We want to build a six-axis robot arm, with its gripper, that stacks whole layers of concrete blocks. The buyers are block plants that run the machine themselves and pay for every repair and lost shift. So a failed motor should come out with the arm standing where it is. Figure on 150 a year. It's a premium machine: cost matters, but less than staying in production.

The flange has to carry 1,000 kg, gripper included, with the load's centre 400 mm in front of it. The tool face is ISO 9409-1-250-11-M12, because plants will hang other tools on it. A layer is 18 hollow blocks of 390 x 190 x 190 mm, three long by six wide, about 300 kg. It's picked from a table 1 m high, centred up to 2.8 m from the swing axis. It goes onto pallets centred 2.2 m out, where the first layer lies 150 mm above the floor. Finished cubes stand two high, so it must also carry a layer over 3 m of stack at that distance. It needs 130° of swing each way, at least 45°/s on the three main axes and 50°/s on the wrist. Each layer should land within 5 mm of the one below, and it mustn't drop if the air fails.

There's cement dust everywhere and they hose down, so IP65. Plants have 400 V three-phase and 6 bar air, and leave us a 2 m square foundation. The arm, without gripper or whatever it stands on, must stay under 5.5 t for their cranes and fork trucks. We have machining, grinding, gear cutting, sheet metal, welding, painting and electronics assembly here. Our suppliers cover iron, steel and aluminium castings, forgings, extrusions, mouldings, heat treatment, drives, hydraulics and pneumatics.

The designer's answer:

**How high the shoulder has to stand**

The gripper sets the heights. With the tool pointing down, a layer's underside hangs 1,020 mm below the wrist centre: 372 to the flange and 648 through the gripper. The first layer on a pallet therefore puts the wrist at 1,170 mm, and the 3 m stack puts it above 4,020.

I take a shoulder 600 mm ahead of the swing axis and 1,100 up, a link arm of 1,400 and a forearm of 1,200 with the wrist 65 above its line. Stretched out, that gives 3,202 mm. The wrist pitches by ±118°, so with the tool vertical the forearm can rise only 28° above level. At 2.2 m out, the wrist then gets 1,899 above the shoulder. Standing on the floor, the robot would lift a layer's underside to 1,100 + 1,899 - 1,020 = 1,979 mm, a metre short, so it needs a pedestal.

The pallet limits the pedestal from the other side. The link arm goes 17.5° below level, which puts the wrist at most 1,593 below the shoulder at that distance. A pedestal above about 1,660 mm would lose the first layer. I choose 1,550.

**What the shoulder carries**

The worst static case is everything level, tool included. The payload alone asks 1,000 x 9.81 x 3.37 m = 33 kN m at the shoulder. With the arm's own weight I estimate 61. Two 60 N m servos through 360:1 at 85 % give 36.7 kN m continuously, so the motors can't hold it alone.

A counterweight 0.8 m behind the shoulder would need 4.3 t to give 34 kN m, which breaks the mass limit. Instead, an oil cylinder backed by two nitrogen bottles pulls on a lug at the link arm's hub. Its bore is 100 and its rod 60, so 193 bar pulls with 97 kN at a lever of 348 mm. That is 34 kN m, and it leaves 27 for the motors, or about 29 with the link arm at its lower end and the rest level. At 235 bar, after a hard stop, the gland's ten M10 screws carry 118 kN, or about 200 MPa each. The barrel's 30 mm wall gives those threads their room.

The column is a fork with the link arm between its cheeks. The shoulder reducer holds one side, and a 320 x 400 ball bearing steadies the other. At the elbow I keep a single-sided joint, so the forearm can swing past the link arm. Forearm, wrist and load hang 245 mm beside the joint and tilt it with about 5 kN m. A sideways tool adds 7.6. The reducer's main bearing is ordered for 40.

Base, column, link arm, forearm and wrist housings are sand-cast ductile iron. Welded boxes would put seams across the load path and still need the same boring. Aluminium has about 40 % of iron's stiffness. At its waist the link arm is 368 deep with 22 mm walls and sees roughly 20 MPa in bending, so stiffness sets it, not strength. Cores make the castings hollow for gears and cables. Most seats are cast with stock, roughed and then ground.

**Six drives, nine motors**

Swing, shoulder and elbow each have two motors on a common gear. That keeps each motor to 38–46 kg, which two people and a sling can change. All six reducers are bought cycloidal units with their own main bearings and seals.

- Swing: 2 x 45 N m x 310 x 0.85 = 23.7 kN m, and 61 at peak. Stretched out with the tool down, the inertia is roughly 19,000 kg m², so peak torque reaches full speed in about 0.3 s.
- Elbow: 27.5 kN m. The payload asks 1,000 x 9.81 x 1.97 = 19.3, and the wrist about 6 more.
- Roll and pitch: 9.7 kN m each, against 1,000 x 9.81 x 0.772 = 7.6 for the payload and well under 1 for the head itself.
- Flange: 6.0 kN m. The load's centre lies near this axis, so it mostly accelerates.

The reducer flanges hold by friction under class 12.9 screws. The elbow has the least to spare: its 33 M16 screws hold 84 kN m against a peak of 70. That counts on a friction of 0.15 and full clamping force. Tightening with a torque wrench can leave a third less, which is too little for that peak, so the joint needs friction shims or a lower peak torque, and the other joints must be checked in the same way.

Motors at the wrist would be simpler, but 96 kg out there costs 2.4 kN m at the shoulder. I put the three of them on the forearm's rear wall, where they help to balance it. Shafts, toothed belts and three concentric shafts bring their power forward, and mitre gears turn it into the fork and head. The price is more parts. The wrist unbolts as a unit, and a hatch in the forearm reaches the tensioners of the three belts in its drum. To change one of those belts, the wrist has to come off.

The spur gears are hobbed in 16MnCr5 and case-hardened, with teeth cut 0.15 mm thin to allow for distortion. Straight wrist shafts are cut from ground shafting.

**Holding eighteen loose blocks**

Two jaws squeeze the layer along its 1,170 mm length. Each is pulled by two air cylinders of 100 bore, 8.8 kN per jaw at 6 bar. At a friction of 0.6 the jaws hold 2 x 8.8 x 0.6 = 10.6 kN, which is 3.6 times the layer's weight. With one fixed jaw, the layer would shift by whatever gap it was picked with. So both jaws move, and a rocker with two ties makes them move equally. Hollow rubber strips take up short rows.

The frame is welded from S235 box section and plate, which a plant can repair itself. On each jaw the strips hang from a beam on three posts of 50 mm plate. A grip bends them by 30 MPa at the beam and just under 60 at the step behind the channels. The channels' welds lie beside that step and still need a fatigue calculation. Gripper and layer come to about 630 kg.

**Cables and standing**

The cabinet's cables plug into a box on the rear of the base. A board there reads all nine resolvers, so one data line goes to the cabinet. The harness lies in a flat loop inside the base and rises through a 120 mm tube on the swing axis. It crosses the shoulder in a loop and runs inside the link arm. The tool's air and bus lines have their own loops over the wrist.

With everything stretched forward, the overturning moment is the shoulder's 61 kN m plus 2.87 t x 9.81 x 0.6 m, about 78 kN m. Roughly 7 t on a foot of half width 0.74 m resists only 50, so sixteen anchors are essential. The pedestal is 10 mm bent plate between a 30 mm foot and a 50 mm top. Twelve pads on top are faced in one plane after welding, so the cast base doesn't twist when bolted down.

**Assembly**

Base, swing reducer and column are joined on trestles and lifted onto the pedestal. The link arm goes in with its reducer, then the forearm, then the bench-built wrist. The counterbalance is pinned in without pressure and then charged. The gripper, the connector box and the harness follow.

**Check against the brief**

- 1,000 kg, 400 mm off the flange: met on rated torque at shoulder, roll and pitch, provided the motors and reducers are bought to these ratings. Not shown at the elbow: 27.5 kN m against 25.3 is under a tenth to spare, on estimated weights. Forearm and wrist must be weighed, and stronger elbow drives chosen if they come out heavier.
- Table at 2.8 m: met, 3.12 m at that height.
- Pallet at 2.2 m: met, 2.50 m at the first layer.
- Over a 3 m stack: met. At 2.2 m out the layer's underside reaches 3.04 m with the forearm level, and 3.23 m with it raised by 10°, where the gripper still clears it.
- Swing of 130°: met, 150° each way.
- Speeds: 58, 50 and 50°/s, then 60, 60 and 72, from 3,000 rpm at the motors. Met by ratio; to be tested loaded.
- Layers within 5 mm: to be tested.
- Layer held without air: check valves in the valve terminal trap the pressure; to be tested for leakage. A burst hose would still empty its cylinder, so the check valves must move to the cylinders' ports.
- Tool face: met, eleven M12 and a dowel hole on a 250 mm circle.
- Foundation: met for size, the foot is 1,740 x 1,480. The pull on anchors and concrete in an emergency stop is still to be calculated.
- Supplies: met, the servos are for 400 V and the grip is worked out at 6 bar.
- Arm under 5.5 t: met on a mass budget of 4,690 kg, to be weighed.
- IP65: seals, gaskets or sealant close the gear rooms, motors and connector box; to be tested. Base and column have open windows, so the cables and plugs inside them must stand the hose.
- Motor change in place: missed. With one shoulder motor out, only the second motor's brake holds the axis: 32 kN m against 29. At the elbow it is 25 against about 25, so a full load must be set down first. Before release both joints must get a mechanical lock, which the model doesn't have, that holds the arm wherever it stands and in both directions while a motor is out. At the input gears these loads come to only 190 and 165 N m. How a lock reaches the gears between the motors, and grips them at any position of their teeth even when the failed motor has seized, has to be worked out. A wrist motor takes its axis's only brake with it, so the tool must be set down or propped first. The two swing motors stand inside the column, and getting them out past the counterbalance is to be tried.
- Cost, and 150 a year: not costed; this needs suppliers' quotes and our own shop hours per arm.

The cables are the weak spot. At the ends of the swing the base loop bends to a radius of about 100 mm where its cables want 161. The loops at elbow and wrist come down to about half the radius they should have at the very ends of travel, so they would wear out early. The stacking cycle in the model sets its layer down at 147° of swing, only 3° short of the end, and the radius left at 130° isn't known yet. The loops need more room or thinner cables, and then a bending test. The stop buffers only absorb an overrun at set-up speed; the controller has to stop the axes, and it must also keep the gripper from folding into the forearm. If it fails at full speed, the buffers can't stop a tonne, so a safety controller in the cabinet, apart from the motion control, must limit the position and speed of every axis. It must allow less speed toward the ends of travel, and take the torque off and close the brakes when an axis passes its limit. The resolver board must read each resolver in two channels for it, and the axes must also stop if these differ or the data line fails. The model shows neither this controller nor the two channels yet. The stopping distances, which decide how early the limits must lie, are to be worked out and tested before release: at the first pallet layer the shoulder has only about 5° of travel left, which full speed covers in 0.1 s, hardly longer than a brake takes to close.

design.py (build123d, millimetres) builds the pieces and their assembly, and ends with product, the parts list, where each made piece names the folder of its shop programs. Its other words: bodies: what moves as one, the first standing still; joins: how the copies of a body hold; joints: a tree, each at 0 in the pose drawn; stops: copies that meet at the end of a range; loops: pins that close a linkage; couples: gears, screws, belts and cables; cables: drawn only; order: each copy with the way it comes from, and how far; show: about six seconds of the product at work; stands: false if it is held, hung or bolted down; mounted: what a wall, door or bench holds; slings: cloth or cord fast to two bodies; yearly: how many are made in a year; spec: the ratings, loads, sizes and flows of such a product; drives: what moves each axis; tools: tool points with their payload; harnesses: wires and cables with their ends, holds and runs, cut to length; tolerances: datums, sizes and fits that matter, by piece. Part 1 of 6:

FILE: design.py
"""Six-axis heavy robot, 1,000 kg payload, on its pedestal, with a pneumatic gripper for layers of concrete blocks."""

import math
from collections import defaultdict, namedtuple
from functools import cache

from build123d import *


# Axes
SHOULDER_X, SHOULDER_Z = 600, 1100
LINK_LENGTH, FOREARM_LENGTH, FOREARM_RISE, WRIST_LENGTH = 1400, 1200, 65, 372
BASE_TURN, LINK_ELEVATION, FOREARM_DIP, TOOL_TURN = 5, 43, 21, 1

# Fits and fasteners
PLAY, PRESS = 0.06, 0.02  # on the diameter: sliding fits, bearing seats
SHRINK = {32: 0.025, 40: 0.04, 160: 0.1}
TAPER_BUSH, TAPER_L, TAPER_ANGLE = {20: 35, 25: 47, 40: 57, 70: 100}, 28, 4  # the wrist's pulleys and mitre gears are keyed and clamped cold; by shaft
PITCH = {3: 0.5, 4: 0.7, 5: 0.8, 6: 1, 8: 1.25, 10: 1.5, 12: 1.75, 16: 2, 20: 2.5, 24: 3}
CLEARANCE = {3: 3.4, 4: 4.5, 5: 5.5, 6: 6.6, 8: 9, 10: 11, 12: 13.5, 16: 17.5, 20: 22, 24: 26}
CAP_HEAD = {3: (5.5, 2.5), 4: (7, 3), 5: (8.5, 4), 6: (10, 5), 8: (13, 6), 10: (16, 8), 12: (18, 10), 16: (24, 14), 20: (30, 17)}  # ISO 4762: head, key
WASHERS = {8: (8.4, 16, 1.6), 24: (25, 44, 4)}  # ISO 7089
# N m on the screws of class 12.9; they clamp with 49, 69, 133 and 207 kN. At a friction of 0.15 the weaker flange of each reducer,
# A1 to A6, holds 230, 120, 84, 36, 33 and 24 kN m
TIGHTENING = {10: 80, 12: 135, 16: 340, 20: 660}
Key = namedtuple("Key", "w h sunk length")
KEYS = {20: Key(6, 6, 3.5, 22), 25: Key(8, 7, 4, 22), 32: Key(10, 8, 5, 25), 40: Key(12, 6, 4, 28), 70: Key(12, 8, 5, 28), 160: Key(20, 12, 7.5, 28)}  # by shaft; DIN 6885 up to 40
SLIDING_KEY = {20: 70}  # its length where a key alone carries the torque, in a reducer's input
Teeth = namedtuple("Teeth", "count module angle shift")
# The involute spline into the A2 and A3 reducers, to the ISO 53 rack and greased: 14 MPa on its flanks at the peak of 715 N m
SPLINE, SPLINE_L, SPLINE_DEPTH, SPLINE_PLAY = Teeth(30, 1.25, 20, 0), 70, 2, 0.04
NECK_D, NECK_L, NECK_R = 34, 24, 6  # behind the spline, where the hob runs out
PLUG_M, PLUG_PITCH = 16, 1.5  # DIN 908
SPOT_D, SPOT_DEPTH, PLUG_WAY, PLUG_ACCESS = 26, 1, 8, 25  # the spot face under a sealing ring; the oil way behind a plug, and the hole through which one is reached
Bearing = namedtuple("Bearing", "bore d w")
BEARINGS = {"6004": Bearing(20, 42, 12), "6005": Bearing(25, 47, 12), "6008": Bearing(40, 68, 15), "6014": Bearing(70, 110, 20), "6018": Bearing(90, 140, 24),
            "32008X": Bearing(40, 68, 19), "61864": Bearing(320, 400, 38), "SL045014": Bearing(70, 110, 54)}
NEEDLE, NEEDLE_SEAT = Bearing(20, 26, 20), 25  # HK 2020, and the depth of its seat where a seal lies outside it
LARGE_NEEDLE, LARGE_NEEDLE_SEAT = Bearing(40, 47, 20), 21  # HK 4020 in the A4 input, beside the hollow shaft's belt wheel
DOWEL_D, DOWEL_L, DOWEL_DEPTH = 12, 24, 14
SEAT_LEAD, SPIGOT_LEAD, SEAL_LEAD = 1, (2.3, 4), (2.5, 8)  # lead-ins: at a seat's mouth; off the radius and along a heavy spigot; the same under a lip seal
SEAT_REACH, GRINDING_STOCK = 6, 0.3  # the room that is kept free over a machined face; what the wheel takes

# Mastering. The pin of a gauge cartridge drops into a notch on the next link with A1, A4 and A5 at 0, the link arm upright and the forearm level; A6 is set by two marks
GAUGES = {"Mastering cartridge": 58, "Short mastering cartridge": 30}  # from the seat to the pin's tip
GAUGE_M, GAUGE_STEM, GAUGE_GAP, NOTCH_M, NOTCH_H = 16, 10, 2, 8, 4
LONG_GAUGE, SHORT_GAUGE = (length + GAUGE_GAP + NOTCH_H for length in GAUGES.values())  # from the cartridge's seat to the notch's
SWING_GAUGE_X, SWING_GAUGE_Z, SHOULDER_GAUGE_R, SHOULDER_GAUGE_ANGLE, SHOULDER_GAUGE_Y = 521, 508, 315, 218, -432
ELBOW_GAUGE_R, ELBOW_GAUGE_Y, ROLL_GAUGE_X, ROLL_GAUGE_R, PITCH_GAUGE_R = 285, -207, -558, 233, 135
GAUGE_HOLDER_T, GAUGE_HOLDER_L, GAUGE_HOLDER_SCREWS = 10, 140, [(92, 0), (122, 0)]

# Pedestal
PEDESTAL_FOOT_T, PEDESTAL_SHELL_H, PEDESTAL_TOP_T = 30, 1464, 50
PEDESTAL_PAD_D, PEDESTAL_PAD_T = 90, 6
PEDESTAL_H = PEDESTAL_FOOT_T + PEDESTAL_SHELL_H + PEDESTAL_TOP_T + PEDESTAL_PAD_T
PEDESTAL_CORNERS, PEDESTAL_FOOT_CORNERS = [(775, 295), (310, 695)], [(870, 220), (660, 535), (300, 740)]
SHELL_CORNERS, SHELL_T, SHELL_BEND = [(745, 170), (570, 440), (180, 665)], 10, 16
PEDESTAL_FOOT_HOLE = 1000
ANCHORS, PEDESTAL_EYE_HOLES = [(810, 130), (690, 385), (500, 560), (290, 680)], [(715, 290)]

# Base
FOOT_CORNERS, FOOT_T, FOOT_ROUND = [(680, 240), (575, 510), (310, 610)], 42, 160
FOOT_BOLTS = [(620, 210), (505, 445), (300, 560)]
FOOT_SEAT, FOOT_DISH, FOOT_RELIEF, FOOT_SLOT, FOOT_EARTH = 40, 68, 3, (340, 10), (-400, -520)
FOOT_PIN_D, FOOT_PIN_L, FOOT_PIN_SUNK, FOOT_PIN_COLLAR, FOOT_PINS = 20, 70, 30, 4, {"Locating pin": (400, -520), "Diamond pin": (-400, 520)}
BASE_H, BASE_RING_Z = 355, 305
BASE_FLARE = [(590, FOOT_T - 2), (552, 68), (516, 160), (482, 262), (456, BASE_H + 2)]  # radius, height
TUNNEL_Y, TUNNEL_Z, TUNNEL_W, TUNNEL_H, TUNNEL_WALL = 380, 126, 128, 112, 18
WINDOW_W, WINDOW_Z = 150, 222
SPOUT_X, SPOUT_Z, SPOUT_W, SPOUT_H = -682, 135, 320, 220
SPOUT_BORE, SPOUT_COVER, SPOUT_COVER_AT, SPOUT_WINDOW = (240, 170), (120, 170), (-616, SPOUT_Z), 60
SPOUT_SCREWS, EARTH_SCREWS = [(u, v) for u in (-140, 140) for v in (-60, 40)], [(140, -12), (-140, -12)]
HORN_W, HORN_TOP, HORN_PAD = 110, 485, 5
# From a clamp on a ledge the harness lies in one flat loop inside the base and rises along A1; the loop takes up the swing and stays above the foot
BASE_CLAMP_AT, BASE_CLAMP_TURN, BASE_LEDGE_T = (-350, -55, 48), -32, 26
BASE_LEDGE = [(-570, -130), (-380, -140), (-285, 0), (-340, 35), (-570, 35)]
TRANSIT_X, TRANSIT_Z, TRANSIT_T, TRANSIT_BORE = -560, 170, 40, 69

# Servo motors: IEC flange 215, spigot 180
MOTOR_SIDE, MOTOR_FLANGE_T, MOTOR_SPIGOT, MOTOR_SPIGOT_H, MOTOR_CIRCLE, MOTOR_SHAFT_L = 190, 22, 180, 4, 215, 58
Motor = namedtuple("Motor", "length shaft socket")
MOTORS = {"Shoulder": Motor(390, 32, 42), "Main": Motor(330, 32, 42), "Wrist": Motor(350, 25, 30), "Short wrist": Motor(295, 25, 30)}
MOTOR_ROUND, MOTOR_GROOVE, MOTOR_SHIELD, MOTOR_CAP = 236, 65, (30, 75), (12, 176)  # over the corners; the screws' grooves; the rear shield and the cap, from the rear end
SOCKET_X, SOCKET_Y, SOCKET_BACK = 32, 122, 135  # the two angled sockets; their mouths lie SOCKET_BACK from the rear end
MOTOR_WALL, PINION_HOLE = 25, 80

# Spur gears
MODULE, GEAR_W, BACKLASH = 2.5, 30, 0.15
PINION_TEETH, GEAR_TEETH, SWING_GEAR_TEETH = 26, 62, 106
MOTOR_OFFSET = MODULE * (PINION_TEETH + GEAR_TEETH) / 2
SWING_OFFSET = MODULE * (PINION_TEETH + SWING_GEAR_TEETH) / 2
SWING_MOTOR_ANGLES = (104, -104)
WRIST_OFFSET, WRIST_MOTOR_ANGLES, WRIST_MOTOR_TILT = 125, {"A4": 26, "A6": 274, "A5": 148}, 30
SHOULDER_MOTOR_TILT = 7.5


def polar(r, angle):
    return r * math.cos(math.radians(angle)), r * math.sin(math.radians(angle))


def ring(r, count, first=0.0):
    return [polar(r, first + k * 360 / count) for k in range(count)]


def groups(rows, first):
    """Three groups of screws between a cycloidal reducer's three cranks; rows of (radius, count, degrees apart)."""
    return [polar(r, first + 120 * g + (k - (count - 1) / 2) * step) for g in range(3) for r, count, step in rows for k in range(count)]


def quartered(points):
    """Points of the first quadrant, mirrored all round, anticlockwise."""
    half = points + [(-x, y) for x, y in points[::-1]]
    return half + [(-x, -y) for x, y in half]


def rectangle(w, h):
    return quartered([(w / 2, h / 2)])


# Cycloidal reducers: z = 0 is the seat of the case's flange, the body lies below it, the carrier's face at z = face. Insides
Reducer = namedtuple("Reducer", "flange flange_t body depth case_screws case_m carrier face carrier_screws carrier_m pilot sleeve bore ratio kg")
REDUCERS = {
    "A1": Reducer(890, 45, 760, 140, ring(422, 36, 5), 16, 680, 65, ring(310, 24, 7.5), 20, 560, 160, 140, 76, 520),
    "A2": Reducer(540, 40, 460, 150, ring(250, 24, 7.5), 16, 410, 75, groups([(176, 6, 13), (141, 4, 14)], 90), 20, 110, 70, 40, 151, 235),
    "A3": Reducer(490, 35, 410, 110, ring(227, 24, 7.5), 16, 350, 60, groups([(150, 5, 13), (120, 4, 15), (90, 2, 20)], 0), 16, 100, 70, 40, 151, 140),
    "A4": Reducer(440, 30, 370, 80, ring(203, 36, 5), 10, 330, 55, groups([(146, 8, 9)], 90), 12, 200, 70, 46, 184, 78),
    "A5": Reducer(400, 30, 330, 30, ring(185, 24, 7.5), 10, 290, 85, ring(155, 30, 6), 10, 270, 44, 20, 184, 56),
    "A6": Reducer(370, 40, 280, 35, ring(170, 30, 6), 10, 250, 95, ring(100, 24, 7.5)[1:], 12, 160, 40, 0, 153, 48),
}
R1, R2, R3, R4, R5, R6 = REDUCERS.values()
CARRIER_DOWEL = ring(100, 1, 7.5)  # in the place of the last reducer's first screw
OIL_PORTS = {"A1": (-60, 60), "A2": (90, 270), "A3": (90, 270), "A4": (90, 270)}  # to fill and to drain, in the case's rim
PILOT_H, GROUND_LEAD = 6, 0.4

# Column. Rows: height, rear x, widest x, front x, half width, fullness behind and ahead
COLUMN_Z = BASE_H + R1.face
COLUMN_ROWS = [(410, -395, 0, 395, 395, 2, 2), (480, -395, 0, 395, 395, 2, 2), (550, -394, 15, 425, 397, 2, 2.05), (620, -391, 70, 545, 406, 2.1, 2.3),
               (700, -383, 180, 720, 423, 2.3, 2.9), (780, -370, 300, 880, 442, 2.5, 3.8), (860, -350, 400, 1030, 455, 2.7, 5), (950, -312, 450, 1180, 460, 2.75, 6),
               (1050, -245, 470, 1280, 460, 2.75, 6), (1150, -155, 490, 1320, 460, 2.75, 6), (1300, -10, 520, 1320, 460, 2.9, 6), (1460, 150, 560, 1320, 460, 3.2, 6)]
COLUMN_SEAMS = (3, 8, 13, 20, 27, 32, 37)
COLUMN_LIP = [(660, 100), (690, 260), (732, 352), (900, 352)]  # the front edge between the cheeks
COLUMN_WALL, CHEEK_R, CHEEK_Y = 32, 322, 460
RIGHT_CHEEK_IN, LEFT_CHEEK_IN, LEFT_CHEEK_SEAT = -395, 320, 410
DECK_Z, SWING_MOTOR_Z, SWING_CHAMBER = COLUMN_Z + 40, COLUMN_Z + 70, 520
COLUMN_WINDOW = [(-135, 850, 45), (40, 1035, 500), (235, 1130, 45), (275, 905, 50), (110, 835, 500), (-50, 805, 70)]  # x, z, radius
TAIL_WINDOW = [(-745, 880), (-305, 895), (-365, 790), (-530, 815)]
TAIL_PIVOT, TAIL_R, TAIL_HALF, TAIL_FLARE = (-765, 960), 110, 150, 0.28
PIN_D, PIN_HALF, PIN_CAP_T, EYE_W, EYE_R = 70, 118, 6, 56, 74
STOP_LUG, STOP_LUG_R, STOP_LUG_HALF, KEEL, TAIL_BLEND = (-530, 445), 70, 80, (560, 830), 30
LIFTING_EYES = [(SHOULDER_X, -427, 1445), (SHOULDER_X, 362, 1445), (-780, -105, 1090)]
CABLE_TUBE_D, CABLE_TUBE_WALL, CABLE_TUBE_L, CABLE_TUBE_COLLAR, CABLE_TUBE_COLLAR_T = 120, 5, 262, 127, 4
GROMMET_BORE, BELL_R, BELL_ANGLE, BELL_WALL, BELL_SPIGOT = 102, 300, 20, 5, 25  # the bell mouth under the tube keeps the harness from bending tighter
SWING_BRACKET_X, SWING_BRACKET_H, SWING_BRACKET_W, SWING_BRACKET_T, SWING_BRACKET_SCREWS = 66, 100, 132, 6, [(55, -40), (55, 40)]
SWING_LEAN, SWING_CLAMP_AT = 30, 30  # over its knee the bracket leans forward, so that the harness passes under the counterbalance with the link arm laid back
HOUSING_D, HOUSING_T, HOUSING_H, HOUSING_SPIGOT = 630, 35, 60, 520
HOUSING_SCREWS, HOUSING_JACKING, HOUSING_DOWEL = ring(292, 24, 7.5), ring(292, 3, 30), ring(292, 1)
GEAR_COVER_D, GEAR_COVER_T, GEAR_COVER_BORE, GEAR_COVER_SCREWS = 319, 8, 52, ring(153, 8)
GEAR_COVER_SPIGOT, GEAR_COVER_SPIGOT_L, GEAR_COVER_LIP, GEAR_COVER_LIP_T, GEAR_ROOM_MOUTH = 290, 4, 46, 3.5, 276

# Link arm
HUB_R, HUB_RIGHT, HUB_STEP, HUB_TUBE_R, HUB_LEFT = 292, -387, -140, 228, 300
ELBOW_R, ELBOW_OUT, ELBOW_IN = 220, -490, -305
LINK_DEPTH = [(0, 286), (250, 252), (500, 208), (800, 184), (1050, 186), (1250, 208), (LINK_LENGTH, ELBOW_R)]  # x, half depth
LINK_OUTER = [(-10, -384), (330, -386), (700, -415), (1050, -460), (1350, ELBOW_OUT + 2), (1650, ELBOW_OUT)]  # x, y
LINK_INNER = [(-10, -60), (250, -85), (500, -165), (800, -262), (1100, -298), (1650, ELBOW_IN + 6)]
LINK_WALL = 22
LUG, LUG_R = polar(380, 87), 88
BUFFER_LANE, BUFFER_PAIR, BUFFER_CIRCLE, BUFFER_ANGLES = -200, 56, 370, (-55, 140)
BUFFER_D, BUFFER_L, SWING_BUFFER_D, SWING_BUFFER_L = 50, 45, 70, 105
SHOULDER_RANGE, STOP_GAP, BUFFER_STROKE = (-130, 17.5), 1.5, 3  # degrees: the buffers meet their stop a little past the range, and have room to give
STOP_ELEVATIONS = (-SHOULDER_RANGE[1] - STOP_GAP, -SHOULDER_RANGE[0] + STOP_GAP)
ELBOW_STOP_R, ELBOW_STOP_Y, ELBOW_BUFFER_ANGLES = 360, -256, (-26, 61)
CABLE_PORT_Y, CABLE_PORT_ANGLE = 195, 150
CLAMP_BOSS_X, CLAMP_BOSS_Z, CLAMP_BOSS_Y = 1120, 100, -490
LINK_FACE_HOLES, LINK_FACE_Y = [(440, -50), (440, 50)], -393
SLOT_CLAMP_AT, SLOT_CLAMP_ANGLE, SLOT_BOSS_T, LINK_EARTH_AT = (620, -308), -24, 31, (480, -364, 72)  # inside the beam

# Forearm. Rows: x, half width, bottom, top, fullness
FOREARM_REAR, FOREARM_FRONT, BARREL_R = -350, 430, 252
FOREARM_ROWS = [(FOREARM_REAR - 2, 214, -172, 262, 7), (-240, 216, -178, 280, 5), (-100, 228, -190, 302, 3.2), (80, 240, -192, 318, 2.3),
                (260, 248, -186, 318, 2.05), (FOREARM_FRONT + 2, BARREL_R, FOREARM_RISE - BARREL_R, FOREARM_RISE + BARREL_R, 2)]
FOREARM_WALL, ELBOW_BARREL_R, ELBOW_MOTOR_Y = 16, 256, 265
ELBOW_SEAT = ELBOW_IN + R3.face
ELBOW_COVER_Y = 140
DRESS_POSTS, DRESS_BOSS_Z, DRESS_POST_L = [(-262, -85), (335, -30), (335, 115)], 425, 60
DRESS_PLATE, DRESS_PLATE_T = [(-420, -245, 75), (420, -245, 90), (420, 220, 50), (-420, 70, 130)], 6  # x, y, radius
DRESS_CLAMPS = [Pos(350, -150) * Rot(0, 0, -26), Pos(378, 70) * Rot(0, 0, -18)]  # anchor and guide of the wrist's conduit; the motors' conduit ends under the anchor
RETRACTOR_AT, RETRACTOR_D, RETRACTOR_H, DRESS_BIGHT = (-365, -20), 72, 64, (-265, 425, 965)  # the spring reel, and the loop's bight at rest
CONDUIT_PAD, CONDUIT_PAD_TURN, CONDUIT_PAD_SIZE = (355, -262, 160), 8, (64, 84)
BRACKET_T, ARM_T, BAND_AT, BAND_TURN = 8, 10, (232, 134), 60  # the band's middle: along the bracket, and out from it
BAND_EYE, BAND_RIM, BAND_W, BAND_H, BAND_TILT = 90, 14, 36, 66, 22  # two eyes in which the elbow's conduits slide
BAND_FOOT, BAND_SCREWS = (-12, 52, 60, 148), [(0, 128), (40, 128)]  # under its inner end
BARREL_HOLES_X, BARREL_HOLES_ANGLE = (345, 370), 232
HATCH_X, HATCH_Z, HATCH_D, HATCH_BORE, HATCH_T, HATCH_SCREWS = 175, 324, 236, 190, 4, ring(106, 6)  # the hand hole to the wrist's belts, under the dress plate

# Wrist, x from the wrist centre
WRIST_REAR = FOREARM_FRONT - FOREARM_LENGTH
WRIST_HOUSING_L, WRIST_NOSE_L, WRIST_CHAMBER, WRIST_CHAMBER_L, WRIST_WALL, WRIST_WALL_BORE = 160, 225, 400, 150, 35, 96
WRIST_SCREWS, WRIST_DOWEL, DRUM_HOLES, DRUM_HOLES_Z = ring(235, 30, 6), ring(235, 1), range(120, 265, 12), 90
FORK_REAR = WRIST_REAR + WRIST_NOSE_L + R4.face
FORK_ROWS = [(FORK_REAR - 2, 220, -220, 220, 2), (-420, 219, -217, 217, 2.05), (-330, 226, -220, 220, 2.5), (-200, 236, -218, 218, 3.6), (-90, 238, -198, 198, 5), (0, 238, -174, 174, 7)]
FORK_LEFT_IN, FORK_LEFT_OUT, FORK_RIGHT_IN, FORK_RIGHT_OUT, FORK_R = 190, 240, -142, -245, 178
FORK_WALL, THROAT_X, THROAT_RAKE, BELT_FLOOR = 26, -216, (-160, 260), -190
PITCH_BUFFER_D, PITCH_BUFFER_L, PITCH_BUFFER_AT = 30, 25, 74  # met at 119 degrees
CROSS_X = -316  # the cross shafts
NECK_CLAMP_X, NECK_CLAMP_R = -438, 214
CHEEK_CLAMP_AT, NOSE_POST_AT = (243, -236, 0), (193, 234)  # y, x, z
FORK_PLUG_X, FORK_PLUG_Z, NOSE_PLUG = -392, 220, (190, -176)
OVAL_REAR, OVAL_R, OVAL_COVER_H, OVAL_RECESS = -400, 110, 50, (-240, -92)
OVAL_SCREWS = [*(polar(97, a) for a in (-90, -30, 30, 90)), *((OVAL_REAR + OVAL_R + u, v) for u, v in (polar(97, a) for a in (90, 145, 215, 270))),
               *((x, z) for x in (-97, -193) for z in (-97, 97))]
HEAD_R, HEAD_RIGHT, NOSE_R, NOSE_X = 200, -135, 185, 250
HEAD_SEAL_D, HEAD_SEAL_Y, NOSE_BORE, HEAD_FLANGE_Y = 130, -110, 264, 73
HEAD_LEFT = FORK_LEFT_IN - R5.face
TOOL_FLANGE_D, TOOL_FLANGE_T, TOOL_PILOT = 300, WRIST_LENGTH - NOSE_X - R6.face, 160
TOOL_DOWEL, *TOOL_SCREWS = ring(125, 12)  # ISO 9409-1-250-11-M12
Mitre = namedtuple("Mitre", "module teeth face front back bore")  # front and back faces from the apex; the small gears run in the dishes of the large ones
LARGE_MITRE, SMALL_MITRE = Mitre(4, 32, 18, 63, 91.5, 40), Mitre(4, 24, 20, 31, 59, 20)  # at the peak of 154 N m the small teeth bear 150 MPa at the root and 860 on the flank
PULLEY_TEETH, WHEEL_TEETH, FORK_TEETH, BELT_PITCH, PULLEY_W, BELT_W, BELT_T = 32, 52, 48, 8, 34, 30, 3  # HTD 8M; each belt pulls about 1 kN at rated torque
PULLEY_ROOM = 135
PULLEY_AT = {"A6": 210, "A5": 248}  # inner faces, from the wrist's middle plane
CARTRIDGE_D, CARTRIDGE_L, CARTRIDGE_FLANGE, CARTRIDGE_FLANGE_T = 90, 97, 120, 10
# Two taper roller bearings back to back, their pressure centres 76 apart: both belts at rated pull put 3.7 kN on the outer one, 65,000 h at full speed
CARTRIDGE_SCREWS, CARTRIDGE_BEARINGS, CARTRIDGE_SEAL_D, CARTRIDGE_SEAL_Z, SEAL_RING = ring(53, 4, 45), (-86, -21), 72, 1, Bearing(40, 50, 22)
WHEEL_X = {"A4": -668, "A6": -706, "A5": -744}  # rear faces
COUPLING_D, COUPLING_HUB, COUPLING_GAP, COUPLING_JAWS = 55, 30, 18, 4  # jaw coupling, size 24
THRUST_T, SHIM_T, COLLAR_T = 4, 2.5, 10
ROLLER_D, ROLLER_HUB, ROLLER_FOOT, ROLLER_SEAT, ROLLER_THROW = 64, 35, 14, 37, 3  # a belt is set by turning its roller's eccentric hub
IDLER_TEETH, IDLER_HUB, IDLER_SEAT, IDLER_THROW = 24, 40, 33, 4  # inside a drive belt; its eccentric takes up from 635.8 to 646.4 of belt
DRIVE_IDLER, FORK_ROLLER = (70, 85.2), (121, 20.4)  # from the wheel's axis, for belts of 640 and 1056
BEARING_PLATE_D, BEARING_PLATE_T, BEARING_PLATE_Z, BEARING_PLATE_SCREWS, BEARING_PLATE_DOWELS = 428, 20, -14, ring(200, 6), ring(200, 2, 15)

# Counterbalance, z from the tail pin along the rod
BORE, HONED, BARREL_D, ROD_D = 100, 0.05, 160, 60
REAR_EYE_L, ROD_EYE_L, CAP_T, BARREL_L, ROD_L, PISTON_L = 70, 88, 25, 684, 752, 52
ROD_LEAD, BARREL_LEAD = (2.3, 4), (-2.3, 4)  # 30 degrees for the seals, ISO 5597
STUD_M, STUD_PITCH, STUD_L = 30, 2, 60
GLAND_Z = REAR_EYE_L + CAP_T + BARREL_L
GLAND_D, GLAND_T, GLAND_SPIGOT, GLAND_FLAT, CUFF_D, CUFF_L = 200, 50, 11, 92, 76, 14
GLAND_SCREWS, OIL_WAY, OIL_WAY_X, VENT_D = ring((BORE + BARREL_D) / 4, 10, 18), 12, 39, 6
VALVE_BLOCK_H, VALVE_BLOCK_W, VALVE_SCREWS = 90, 240, quartered([(15, 22)])
BOTTLE_D, BOTTLE_L, BOTTLE_NECK, BOTTLE_CAP, BOTTLE_X, BOTTLE_Y = 170, 440, 70, 34, 150, 88
HOLDER_BACK, HOLDER_T, HOLDER_HOLE, HOLDER_SCREWS, GUARD_W, GUARD_T = 565, 10, 44, [(BOTTLE_X, -20), (BOTTLE_X, 20)], 70, 6
PIN_HEAD, PIN_HEAD_T = 108, 10
# The shoulder's range draws the rod 586 out and drives 2.9 l into 11 l of nitrogen: 150 bar at rest, 193 bar and 34 kN m with the link arm level
OIL_BAR = 235  # after a fast move onto the buffer

# Seals at their free sizes: diameters of back and lip, width
SEALS = {"Piston seal": (BORE - 10, BORE + 1.8, 5.6), "Rod seal": (ROD_D + 10, ROD_D - 1.8, 5.6), "Gland seal": (BORE - 4.6, BORE + 1, 3.6),
         "Shaft seal": (GEAR_COVER_BORE + 0.3, 38.6, 7), "Tube seal": (R1.bore + 0.3, CABLE_TUBE_D - 1.6, 12),
         "Needle seal": (NEEDLE.d + 0.3, NEEDLE.bore - 0.8, 4), "Head seal": (HEAD_SEAL_D + 0.3, CARTRIDGE_D - 1.6, 12),
         "Cartridge seal": (CARTRIDGE_SEAL_D + 0.3, SEAL_RING.d - 1.4, 8)}
SEALING_CAP_D, SEALING_CAP_W, SEALING_CAP_T = R6.sleeve + 0.3, 7, 1.5  # VK 40 x 7
GLAND_GROOVE = (-8.5, -4.5)
GUIDE_T, GUIDE_W, ORING_D, ORING_CORD, ORING_RECESS = 1.5, 6.3, 22, 2.5, 1.9

# Connector box and resolver board
BOX_DEPTH, BOX_W, BOX_H, BOX_Z, BOX_T = 217, 380, 380, 20, 3
BOX_FRAME_T, BOX_RIM, GASKET_T, GASKET_SQUEEZED = 8, 20, 2, 1.6
BOX_WINDOW = (BOX_W - 2 * BOX_RIM, BOX_H / 2 - 2 * BOX_RIM)
LID_SCREWS = [*quartered([(180, 85), (60, 85)]), (180, 0), (-180, 0)]
BOARD_W, BOARD_H, BOARD_T, BOARD_Z, BOARD_STANDOFF = 230, 130, 1.6, 312, 10
MOTOR_NAMES = ("A1a", "A1b", "A2a", "A2b", "A3a", "A3b", "A4", "A5", "A6")
RESOLVER_PINS = {1: "EXC_P_{}", 6: "EXC_N_{}", 2: "SIN_P_{}", 7: "SIN_N_{}", 3: "COS_P_{}", 8: "COS_N_{}", 4: "TEMP_{}", 9: "GND", 5: "SCREEN"}  # pair by pair, then the drain wire
DATA_PINS = ("+24V", "RS485_A", "GND", "RS485_B")
BOARD_HOLES = [(u, v) for u in (-108, 0, 108) for v in (-58, 58)]
POWER_SOCKETS, DATA_SOCKET, AIR_SOCKET, BUS_SOCKET, EARTH_STUD = [(64, 0), (0, 0), (-64, 0)], (-130, 45), (125, -35), (-125, -35), (130, 45)  # on the socket plate
SOCKET_SCREWS, SOCKET_CUTOUT = quartered([(16, 65)]), (35, 112)  # heavy-duty housing, size 24 B
RING_CLAMPS = {"Cable clamp": (48, 10, 55), "Small cable clamp": (38, 10, 45), "Motor cable clamp": (44, 10, 50), "Large cable clamp": (73, 10, 65), "Hose clamp": (20, 10, 45)}  # bore, thread, height of the ring
CONDUIT_D, MOTOR_LOOP_D, SUPPLY_LOOP_D, WRIST_LOOP_D, CLAMP_H, ANCHOR_HALF, CLAMP_SCREWS = 73, 68, 63, 47, 56, 18, [(0, -56), (0, 56)]  # the bores that grip conduits 56, 52, 48 and 36 in their corrugations
Holder = namedtuple("Holder", "rear front height tilt ball", defaults=(CLAMP_H, 0, (0, 0)))  # the insert's bore behind and ahead, and the rise and turn at which a ball joint sets the rear one
HOLDERS = {"Conduit clamp": Holder(MOTOR_LOOP_D, MOTOR_LOOP_D), "Harness clamp": Holder(70, 70), "Conduit anchor": Holder(WRIST_LOOP_D, RING_CLAMPS["Hose clamp"][0], 70),
           "Angled conduit anchor": Holder(WRIST_LOOP_D, SUPPLY_LOOP_D, 70, 20, (20, -27)), "Conduit guide": Holder(CONDUIT_D, CONDUIT_D)}
BRANCH_PITCH, BRANCH_L, BRANCH_D, TRUNK_L, TRUNK_H, MOUTH_GRIP = 74, 105, 82, 25, 68, 10  # where the conduit parts into the elbow's two loops, one over the other

# Gripper, z up from the tool flange
ADAPTER_FLATS, ADAPTER_T, ADAPTER_SCREWS = 470, 40, ring(208, 8, 22.5)
TOP_PLATE, TOP_PLATE_T = 540, 20
Tube = namedtuple("Tube", "w h wall length")
CROSS_BEAM, LONG_BEAM, JAW_BEAM, FRAME_POST, HANGER_POST = Tube(80, 120, 5, 820), Tube(80, 100, 8, 1740), Tube(60, 60, 6, 850), Tube(100, 80, 5, 68), Tube(40, 40, 3, 105)
JAW_POST_T, JAW_POST_L, JAW_POST_X, JAW_POST_STEP = 50, 232, (-20, 25), 6
CROSS_BEAM_X, LONG_BEAM_Y, BEAM_MITRE, TOOL_CLAMP_Y = 205, 370, 38, 340
CROSS_BEAM_Z = -ADAPTER_T - TOP_PLATE_T - CROSS_BEAM.h / 2
LONG_BEAM_Z = CROSS_BEAM_Z - (CROSS_BEAM.h + LONG_BEAM.h) / 2
RAIL_PAD, RAIL_PAD_T = (56, 12), 8  # width and height of the bar, and what is left under the rail
FRAME_Z = LONG_BEAM_Z - LONG_BEAM.h / 2
RAIL_Z = FRAME_Z - RAIL_PAD_T
GUSSET, GUSSET_T = [(-40, 60), (35, 60), (125, -60), (125, -150), (-40, -150)], 8
RAIL_L, RAIL_W, RAIL_X, RAIL_H, RAIL_SCREWS = 480, 34, 630, 48, [(80 * k - 200, 0) for k in range(6)]  # size 35 profile rail
CARRIAGES, CARRIAGE_SCREWS = (-75, 75), [(u, v) for u in (-31, 31) for v in (-41, 41)]
CARRIAGE_PLATE, JAW_BRACKET, JAW_BRACKET_NOTCH, JAW_BRACKET_T = (250, 110, 12), (156, 72), (36, 41), 10
BLOCK, LAYER = (390, 190, 190), (3, 6)
JAW_L, JAW_CHANNEL = 1400, (60, 30, 5)
PAD_T, PAD_STRIP, PAD_H, PAD_WALL = 30, 10, 52, 6  # hollow rubber, 36 thick, that is squeezed to 30 and so grips short rows too
PAD_X = BLOCK[0] * LAYER[0] / 2
JAW_X = PAD_X + 55
JAW_BEAM_Z = RAIL_Z - RAIL_H - CARRIAGE_PLATE[2] - JAW_BEAM.h / 2
PAD_Z = JAW_BEAM_Z - JAW_BEAM.h / 2 - JAW_POST_L + JAW_CHANNEL[0]
LAYER_Z = PAD_Z - JAW_CHANNEL[0] - 8  # gripped low, each row bears itself as an arch
PAD_SCREWS = (-640, -480, -250, -110, 110, 250, 480, 640)
AIR_BORE, AIR_SIDE, AIR_BARREL, AIR_BODY, AIR_ROD, AIR_THREAD_L, AIR_SCREWS = 100, 112, 106, 298, 25, 40, quartered([(44.5, 44.5)])  # ISO 15552, 100 x 160
JAW_OPEN, JAW_SHUT, AIR_X, AIR_Y, AIR_Z, HANGER_T, HANGER_HALF, HANGER_SLOT = 80, 80, 310, 250, -285, 20, 62, 28
RIB, RIB_T, RIB_Z = [(0, 0), (60, 0), (60, -8), (8, -48), (0, -48)], 10, 18  # between hanger and beam
CLEVIS_SIDE, CLEVIS_L, CLEVIS_PIN_D, ROD_NUT_H = 40, 80, 20, 10  # ISO 8140, M20x1.5
JAW_PIN_X, DRIVE_LUG_T, DRIVE_LUG_R = 50, 20, 28  # the pin, from the middle of the jaw's beam
AIR_ROD_OUT = JAW_X + JAW_PIN_X - CLEVIS_L - ROD_NUT_H - AIR_X - JAW_SHUT
# A rocker and two ties keep the jaws, and so the layer, centred
ROCKER_Z, ROCKER_R, LEVER_T, LEVER_END, PIVOT_D, PIVOT_BUSH, PIVOT_L, PIVOT_HEAD_T = FRAME_Z - FRAME_POST.length, 100, 20, 42, 40, 44, 21, 4
JAW_LUG_L = 50
TIE_L = JAW_X - JAW_BEAM.w / 2 - JAW_LUG_L
CLAMP_BOSS_D, CLAMP_BOSS_H = 30, 16
TERMINAL, TERMINAL_X, TERMINAL_SCREWS = (220, 80, 100), 540, [(-122, 0), (122, 0)]


# Planes and plain solids
def level(z, x=0, y=0):
    return Plane((x, y, z), (1, 0, 0), (0, 0, 1))


def under(z, x=0, y=0):
    return Plane((x, y, z), (1, 0, 0), (0, 0, -1))


def right(y, x=0, z=0):
    return Plane((x, y, z), (1, 0, 0), (0, -1, 0))


def left(y, x=0, z=0):
    return Plane((x, y, z), (1, 0, 0), (0, 1, 0))


def ahead(x, y=0, z=0):
    return Plane((x, y, z), (0, 1, 0), (1, 0, 0))


def behind(x, y=0, z=0):
    return Plane((x, y, z), (0, -1, 0), (-1, 0, 0))


def shifted(plane, u=0, v=0, w=0):
    return Plane(plane.from_local_coords((u, v, w)), plane.x_dir, plane.z_dir)


def tangent(r, angle, y, way):
    """A plane on a circle about Y that looks along the circle."""
    x, z = polar(r, angle)
    u, w = polar(1, angle + 90 * way)
    return Plane((x, y, z), (x, 0, z), (u, 0, w))


def radial(r, angle, y):
    x, z = polar(r, angle)
    return Plane((x, y, z), (0, 1, 0), (x, 0, z))


def rod(d, z0, z1, plane=Plane.XY):
    return Solid.make_cylinder(d / 2, z1 - z0, plane.offset(z0))


def outline(points, r=0):
    face = Face(Wire.make_polygon([(u, v, 0) for u, v in dict.fromkeys(points)]))
    return face.fillet_2d(r, face.vertices()) if r else face


def rounded(corners):
    face = outline([(u, v) for u, v, r in corners])
    for u, v, r in corners:
        face = face.fillet_2d(r, [face.vertices().sort_by_distance((u, v, 0))[0]])
    return face


def oblong(u0, u1, v0, v1, r=0):
    return outline([(u0, v0), (u1, v0), (u1, v1), (u0, v1)], r)


def stadium(u0, u1, r, v=0):
    """A slot between the centres u0 and u1."""
    return Face(Wire([Edge.make_line((u0, v - r), (u1, v - r)), Edge.make_three_point_arc((u1, v - r), (u1 + r, v), (u1, v + r)),
                      Edge.make_line((u1, v + r), (u0, v + r)), Edge.make_three_point_arc((u0, v + r), (u0 - r, v), (u0, v - r))]))


def curve(points, tangents=None):
    return Edge.make_spline([Vector(*p) for p in points], tangents and [Vector(*t) for t in tangents])


def lines(*points):
    return [Edge.make_line(a, b) for a, b in zip(points, points[1:])]


def prism(face, z0, z1, plane=Plane.XY):
    return Solid.extrude(face.moved(plane.offset(z0).location), plane.z_dir * (z1 - z0))


def across(face, y0, y1):
    """An outline in (x, z), drawn out from y0 to y1."""
    return prism(face, -y1, -y0, Plane.XZ)


def spun(section, plane=Plane.XY):
    """A section in (radius, z), turned about the plane's normal."""
    face = section if isinstance(section, Face) else outline(section)
    return Solid.revolve(face.moved(plane.location * Plane.XZ.location), 360, Axis(plane.origin, plane.z_dir))


def creases(solid):
    """The edges at which two faces meet at an angle."""
    sides = defaultdict(list)
    for face in solid.faces():
        for edge in face.edges():
            sides[edge].append(face.normal_at(edge @ 0.5))
    return [edge for edge, normals in sides.items() if len(normals) == 2 and normals[0].get_angle(normals[1]) > 8]


def softened(solid, r, where=lambda p: True):
    solid = solid.solids()[0]
    return solid.fillet(r, [edge for edge in creases(solid) if where(edge @ 0.5)])


def egg(plane, u0, um, u1, half, n0, n1, core=False, seams=()):
    """A closed section from u0 to u1, widest at um; fullness 2 is an ellipse, 6 nearly square. A core's is struck in narrow flats.
    seams: the fortieths of a turn at which a large skin's patches meet, tangent to each other."""
    points = []
    for k in range(40):
        c, s = polar(1, 9 * k)
        reach, n = (u1 - um, n1) if c > 0 else (um - u0, n0)
        swell = (abs(c) ** n + abs(s) ** n) ** (-1 / n)
        points.append(plane.from_local_coords((um + reach * c * swell, half * s * swell, 0)))
    if core:
        return Wire.make_polygon(points)
    if not seams:
        return Wire([Edge.make_spline(points, periodic=True, parameters=list(range(41)))])
    points *= 2
    slope = lambda k: (8 * (points[k + 1] - points[k - 1]) - (points[k + 2] - points[k - 2])) / 12
    return Wire([Edge.make_spline(points[a:b + 1], [slope(a), slope(b)], parameters=list(range(b - a + 1)), scale=False) for a, b in zip(seams, (*seams[1:], seams[0] + 40))])


def barrel(rows, wall=0):
    """A smooth body along X through rows of (x, half width, bottom, top, fullness)."""
    return Solid.make_loft([egg(Plane((x, 0, 0), (0, 0, 1), (1, 0, 0)), low + wall, (top + low) / 2, top - wall, half - wall, n, n, wall > 0) for x, half, low, top, n in rows], wall > 0)


def cut(*solids):
    add(list(solids), mode=Mode.SUBTRACT)


# Holes and seats: the pieces are drawn from these lists, and the machines work from the same ones
Drilling = namedtuple("Drilling", "plane d depth kind pitch", defaults=(0,))  # kind: drill, flat, ream or tap; the plane looks out of the mouth
Seat = namedtuple("Seat", "plane steps reach skimmed", defaults=(SEAT_REACH, False))  # a stepped bore: (diameter, depth of its floor), open to reach above the plane; skimmed: only ground
Pad = namedtuple("Pad", "plane d")  # a raised seat for a screw's head or a fitting


def drilled(plane, points, d, depth, kind="drill"):
    return [Drilling(shifted(plane, u, v), d, depth, kind) for u, v in points]


def tapped(plane, points, m, depth, pitch=0):
    return [Drilling(shifted(plane, u, v), m, depth, "tap", pitch or PITCH[m]) for u, v in points]


def plugged(plane, points, depth):
    return tapped(plane, points, PLUG_M, depth, PLUG_PITCH)


def spot_faced(plane):
    """The seat of a sealing ring, sunk to the plane."""
    return drilled(plane.offset(SPOT_DEPTH), [(0, 0)], SPOT_D, SPOT_DEPTH, "flat")


def cleared(plane, points, m, depth):
    return drilled(plane, points, CLEARANCE[m], depth + 1)


def cleared_from_both_sides(height, points, m):
    return cleared(level(height), points, m, height / 2) + drilled(under(0), [(u, -v) for u, v in points], CLEARANCE[m] + 1.5, height / 2)


def pads(plane, points, d):
    return [Pad(shifted(plane, u, v), d) for u, v in points]


def hole_shape(hole):
    r, depth = hole.d / 2, hole.depth
    if hole.kind == "tap":
        core, end = (hole.d - hole.pitch) / 2, depth + 3 * hole.pitch
        return spun([(0, 0), (r, 0), (r, -depth), (core, -depth), (core, -end), (0, -end - 0.6 * core)], hole.plane)
    return spun([(0, 0), (r, 0), (r, -depth), (0, -depth - (0 if hole.kind == "flat" else 0.6 * r))], hole.plane)


def seat_section(seat, stock=0):
    section, top = [(0, seat.reach)], seat.reach
    for k, (d, depth) in enumerate(seat.steps):
        r = d / 2 - stock
        section += [*([(r + SEAT_LEAD, top), (r, top - SEAT_LEAD)] if k else [(r, top)]), (r, stock - depth)]
        top = stock - depth
    return [*section, (0, top)]


def face_stock(seat, stock):
    """Raises all that lies in the seat's plane by the stock."""
    reach = rod(seat.steps[0][0], 0, SEAT_REACH if SEAT_REACH - stock > 1 else stock, seat.plane)  # no thin blade of sand over the stock
    cut(reach)
    flush = [face for face in faces().filter_by(GeomType.PLANE) if face.normal_at().dot(seat.plane.z_dir) > 0.9999 and abs(seat.plane.to_local_coords(face.center()).Z) < 0.01]
    for face in flush:
        layer = Solid.extrude(face, seat.plane.z_dir * stock) & reach
        if layer:
            add(layer)


def machine(piece, stock=0, skim=GRINDING_STOCK):
    """Adds the piece's pads, and cuts its seats and holes; with stock, leaves it as cast. skim: the stock on what the mill doesn't rough."""
    skim = min(stock, skim)
    if piece in PADS:
        add([rod(pad.d, -8, skim, pad.plane) for pad in PADS[piece]])
    seats = [(seat, skim if seat.skimmed else stock) for seat in SEATS.get(piece, [])]
    for seat, left_on in seats:
        cut(spun(seat_section(seat, left_on), seat.plane))
    for seat, left_on in seats:
        if left_on > GRINDING_STOCK:
            face_stock(seat, left_on)
    for flat in (True, False):
        shapes = [hole_shape(hole) for hole in HOLES.get(piece, []) if (hole.kind == "flat") == flat]
        if shapes and not stock:
            cut(*shapes)


def dowelled(plane, points):
    return drilled(plane, points, DOWEL_D, DOWEL_DEPTH, "ream")


def gauge_holes(plane, depth):
    return [*drilled(plane, CENTRE, GAUGE_STEM + 1, depth), *tapped(plane, CENTRE, GAUGE_M, 16)]


def notch_hole(plane):
    return tapped(plane, CENTRE, NOTCH_M, 11)


def bearing_step(size, press=PRESS):
    return BEARINGS[size].d - press, BEARINGS[size].w


def bearing_seat(size, plane, press=PRESS):
    return Seat(plane, [(BEARINGS[size].d + 16, 0), bearing_step(size, press)])


def cover_seat(plane):
    return Seat(plane, [(GEAR_COVER_D + 20, 0), (GEAR_COVER_SPIGOT, GEAR_COVER_SPIGOT_L + 1)])


def motor_seat(plane):
    return Seat(plane, [(260, 0), (MOTOR_SPIGOT, MOTOR_SPIGOT_H + 1)])


def motor_flange():
    return (outline(rectangle(MOTOR_SIDE, MOTOR_SIDE)) & Face(Wire.make_circle(MOTOR_ROUND / 2))).faces()[0]


def motor_holes(plane):
    return tapped(plane, MOTOR_SCREWS, 12, 21)


def lens(outer, inner, spread, angle, r):
    """A pocket between two ribs of a three-armed star."""
    a, b = polar(outer, angle - spread), polar(outer, angle + spread)
    face = Face(Wire([Edge.make_three_point_arc(a, polar(outer, angle), b), Edge.make_three_point_arc(b, polar(inner, angle), a)]))
    return face.fillet_2d(r, face.vertices())


def dished(mouth, floor, depth, plane):
    return Solid.make_loft([mouth.outer_wire().moved(plane.location), floor.outer_wire().moved(plane.offset(-depth).location)], True)


CENTRE = [(0, 0)]
MOTOR_SCREWS = ring(MOTOR_CIRCLE / 2, 4, 45)
SEATS, PADS, HOLES = {}, {}, {}

# Base
SWING_GAUGE, BASE_CLAMP = ahead(SWING_GAUGE_X, 0, SWING_GAUGE_Z), Plane(Pos(BASE_CLAMP_AT) * Rot(0, 0, BASE_CLAMP_TURN))
SPOUT_SIDE, SPOUT_COVER_SCREWS = right(-SPOUT_W / 2, *SPOUT_COVER_AT), rectangle(SPOUT_COVER[0] - 20, SPOUT_COVER[1] - 20)
FOOT_SPOTS = [*quartered(FOOT_BOLTS), *FOOT_PINS.values(), FOOT_EARTH]
SEATS["Base"] = [Seat(level(BASE_H), [(R1.flange + 20, 0), (R1.body, 60)]), Seat(behind(SPOUT_X, 0, SPOUT_Z), [(420, 0)])]
PADS["Base"] = [*pads(under(0), quartered(FOOT_BOLTS), PEDESTAL_PAD_D - 4), *pads(level(FOOT_SEAT), FOOT_SPOTS, 44), Pad(SWING_GAUGE, 26)]
HOLES["Base"] = [*cleared(level(FOOT_SEAT), quartered(FOOT_BOLTS), 24, FOOT_SEAT),
                 *tapped(level(BASE_H), R1.case_screws, 16, 30), *tapped(behind(SPOUT_X, 0, SPOUT_Z), [*SPOUT_SCREWS, *EARTH_SCREWS], 8, 20),
                 *drilled(level(FOOT_SEAT), FOOT_PINS.values(), FOOT_PIN_D, FOOT_SEAT, "ream"), *gauge_holes(SWING_GAUGE, 56),
                 *tapped(BASE_CLAMP, CLAMP_SCREWS, 8, 16), *tapped(level(FOOT_SEAT), [FOOT_EARTH], 8, 20), *tapped(SPOUT_SIDE, SPOUT_COVER_SCREWS, 5, 12)]

@cache
def make_base(stock=0):
    """A flared bell on a foot, with two fork-lift tunnels, a hand hole, the stop's horn and the cable spout."""
    top = BASE_FLARE[-1]
    foot = softened(prism(outline(quartered(FOOT_CORNERS), FOOT_ROUND), FOOT_RELIEF, FOOT_T), 12, lambda p: p.Z > 20)
    bell = spun(Face(Wire([curve(BASE_FLARE), *lines(top, (0, top[1]), (0, BASE_FLARE[0][1]), BASE_FLARE[0])])))
    mouths = spun([(0, 30), (634, 30), (580, 220), (0, 220)])
    ducts = [prism(oblong(y - TUNNEL_W / 2 - TUNNEL_WALL, y + TUNNEL_W / 2 + TUNNEL_WALL, -20, TUNNEL_Z + TUNNEL_H / 2 + TUNNEL_WALL, 34), -700, 700, Plane.YZ) for y in (-TUNNEL_Y, TUNNEL_Y)]
    with BuildPart() as base:
        add(softened(softened(foot + bell, 24, lambda p: 20 < p.Z < 300) + [softened(duct & mouths, 8, lambda p: p.Z > 35) for duct in ducts], 14, lambda p: 20 < p.Z < 300))
        add(softened(across(outline([(462, 20), (596, 20), (578, HORN_TOP), (462, HORN_TOP)], 48), -HORN_W / 2, HORN_W / 2), 14))
        add(softened(across(oblong(466, 520, 420, HORN_TOP + 62, 24), -20, 20), 6))
        add(softened(across(oblong(486, 562, HORN_TOP - 92, HORN_TOP - 16, 34), -HORN_W / 2 - HORN_PAD, HORN_W / 2 + HORN_PAD), 4))  # where the buffers strike
        add(prism(oblong(-SPOUT_W / 2, SPOUT_W / 2, -SPOUT_H / 2, SPOUT_H / 2, 20), -260, 2, behind(SPOUT_X, 0, SPOUT_Z)))
        room = spun(outline([(0, -10), (520, -10), (520, 55), (488, 160), (452, 268), (410, BASE_RING_Z), (0, BASE_RING_Z)]))
        cut(room.cut(*ducts), rod(R1.body - 20, 290, 400))
        floor = TUNNEL_Z - TUNNEL_H / 2 - TUNNEL_WALL
        cut(rod(1090, -10, FOOT_T - 8), rod(1036, -10, floor))
        cut(*(rod(1180, -10, floor) & prism(oblong(-700, 700, y - TUNNEL_W / 2, y + TUNNEL_W / 2), -20, 100) for y in (-TUNNEL_Y, TUNNEL_Y)))
        cut(across(outline([(400, 60), (566, 60), (550, HORN_TOP - 30), (490, HORN_TOP - 30), (490, 285), (400, 285)], 20), 26 - HORN_W / 2, HORN_W / 2 - 26))
        cut(*(spun([(0, -2), (FOOT_DISH / 2 - 3, -2), (FOOT_DISH / 2, 3), (FOOT_DISH / 2, 14), (0, 14)], level(FOOT_SEAT, *spot)) for spot in FOOT_SPOTS))
        cut(*(across(oblong(-FOOT_SLOT[0] / 2, FOOT_SLOT[0] / 2, -20, FOOT_SLOT[1], 8), y, y + 130) for y in (-630, 500)))
        cut(*(prism(oblong(y - TUNNEL_W / 2, y + TUNNEL_W / 2, TUNNEL_Z - TUNNEL_H / 2, TUNNEL_Z + TUNNEL_H / 2, 16), -700, 700, Plane.YZ) for y in (-TUNNEL_Y, TUNNEL_Y)))
        cut(across(oblong(-WINDOW_W / 2, WINDOW_W / 2, WINDOW_Z - 70, WINDOW_Z + 70, 26), -600, -425))
        cut(prism(outline(rectangle(*SPOUT_BORE), 25), -280, 10, behind(SPOUT_X, 0, SPOUT_Z)))
        cut(rod(SPOUT_WINDOW, -50, 1, SPOUT_SIDE))
        add(prism(outline(BASE_LEDGE, 15), -BASE_LEDGE_T, 0, level(BASE_CLAMP_AT[2])))
        machine("Base", stock, skim=stock)
    return base.part


# Column
SWING_MOTORS = [level(SWING_MOTOR_Z, *polar(SWING_OFFSET, a)) for a in SWING_MOTOR_ANGLES]
CHEEK_FACE = right(-CHEEK_Y, SHOULDER_X, SHOULDER_Z)
CHEEK_SCREW_SEAT = CHEEK_FACE.offset(-28)
HOUSING_SEAT = Plane(left(LEFT_CHEEK_SEAT, SHOULDER_X, SHOULDER_Z).location * Rot(0, 0, -SHOULDER_MOTOR_TILT))
SWING_BUFFERS = [right(-STOP_LUG_HALF, *STOP_LUG), left(STOP_LUG_HALF, *STOP_LUG)]
TAIL_PIN = right(-PIN_HALF, *TAIL_PIVOT)
PIN_SCREWS = ring(45, 3, 90)
SHOULDER_GAUGE = shifted(right(SHOULDER_GAUGE_Y, SHOULDER_X, SHOULDER_Z), *polar(SHOULDER_GAUGE_R, SHOULDER_GAUGE_ANGLE))
SWING_NOTCH = SWING_GAUGE.offset(-LONG_GAUGE)
SWING_BRACKET = level(SWING_MOTOR_Z, SWING_BRACKET_X)
WINDOW_CLIP = left(455, 300, 850)
SWING_PLUGS = [(185, -30), (185, 30)]  # to fill, and to draw the oil off
SEATS["Column"] = [Seat(under(COLUMN_Z - PILOT_H), [(900, 0), (R1.carrier, PILOT_H)], 10),
                   Seat(level(SWING_MOTOR_Z), [(590, 0), (CABLE_TUBE_D + 0.1, MOTOR_WALL + 5)]), *(motor_seat(plane) for plane in SWING_MOTORS),
                   Seat(HOUSING_SEAT, [(2 * CHEEK_R + 30, 0), (HOUSING_SPIGOT, 100)], 80),
                   Seat(left(RIGHT_CHEEK_IN + PILOT_H, SHOULDER_X, SHOULDER_Z), [(480, 0), (R2.carrier, PILOT_H)]),
                   *(Seat(plane, [(128, 0), (PIN_D, PIN_HALF)], 70) for plane in (TAIL_PIN, left(PIN_HALF, *TAIL_PIVOT)))]
EYE_SEATS = [level(z, x, y) for x, y, z in LIFTING_EYES]
PADS["Column"] = [*pads(level(DECK_Z), R1.carrier_screws, 31), *pads(CHEEK_SCREW_SEAT, R2.carrier_screws, 31), *(Pad(plane, 54) for plane in EYE_SEATS), Pad(WINDOW_CLIP, 30), Pad(CHEEK_FACE.offset(2), 64)]
HOLES["Column"] = [*cleared(level(DECK_Z), R1.carrier_screws, 20, 40),
                   *(hole for plane in SWING_MOTORS for hole in motor_holes(plane)),
                   *cleared(CHEEK_SCREW_SEAT, R2.carrier_screws, 20, 37),
                   *tapped(HOUSING_SEAT, HOUSING_SCREWS, 16, 30), *tapped(TAIL_PIN, PIN_SCREWS, 8, 16),
                   *(hole for plane in SWING_BUFFERS for hole in tapped(plane, CENTRE, 12, 26)),
                   *(hole for plane in EYE_SEATS for hole in tapped(plane, CENTRE, 24, 40)),
                   *gauge_holes(SHOULDER_GAUGE, 62), *notch_hole(SWING_NOTCH), *dowelled(HOUSING_SEAT, HOUSING_DOWEL),
                   *tapped(WINDOW_CLIP, CENTRE, 10, 16), *tapped(SWING_BRACKET, SWING_BRACKET_SCREWS, 10, 16),
                   *plugged(level(SWING_MOTOR_Z), SWING_PLUGS, 24)]


def column_body(wall=0):
    return Solid.make_loft([egg(level(z), x0 + wall, xm, x1 - wall * (2.3 if z > 600 else 1), half - wall, n0, n1, wall > 0, COLUMN_SEAMS) for z, x0, xm, x1, half, n0, n1 in COLUMN_ROWS], wall > 0)


def tail_body(side, wall=0):
    """The tail within its side outline: flanks that flare toward the column and draw in to the stop's lug."""
    def section(x):
        half, keel, low, high = TAIL_HALF + TAIL_FLARE * (x - TAIL_PIVOT[0]) - wall, STOP_LUG_HALF - wall, KEEL[0] + wall, KEEL[1] + wall / 2
        flanks = [Edge.make_bezier((x, way * keel, low), (x, way * keel, low + 110), (x, way * half, high - 110), (x, way * half, high)) for way in (1, -1)]
        return Wire([flanks[0], *lines((x, half, high), (x, half, 1500), (x, -half, 1500), (x, -half, high)), flanks[1], *lines((x, -keel, low), (x, -keel, 300), (x, keel, 300), (x, keel, low))])

    return across(side, -500, 500) & Solid.make_loft([section(-950), section(200)], True)
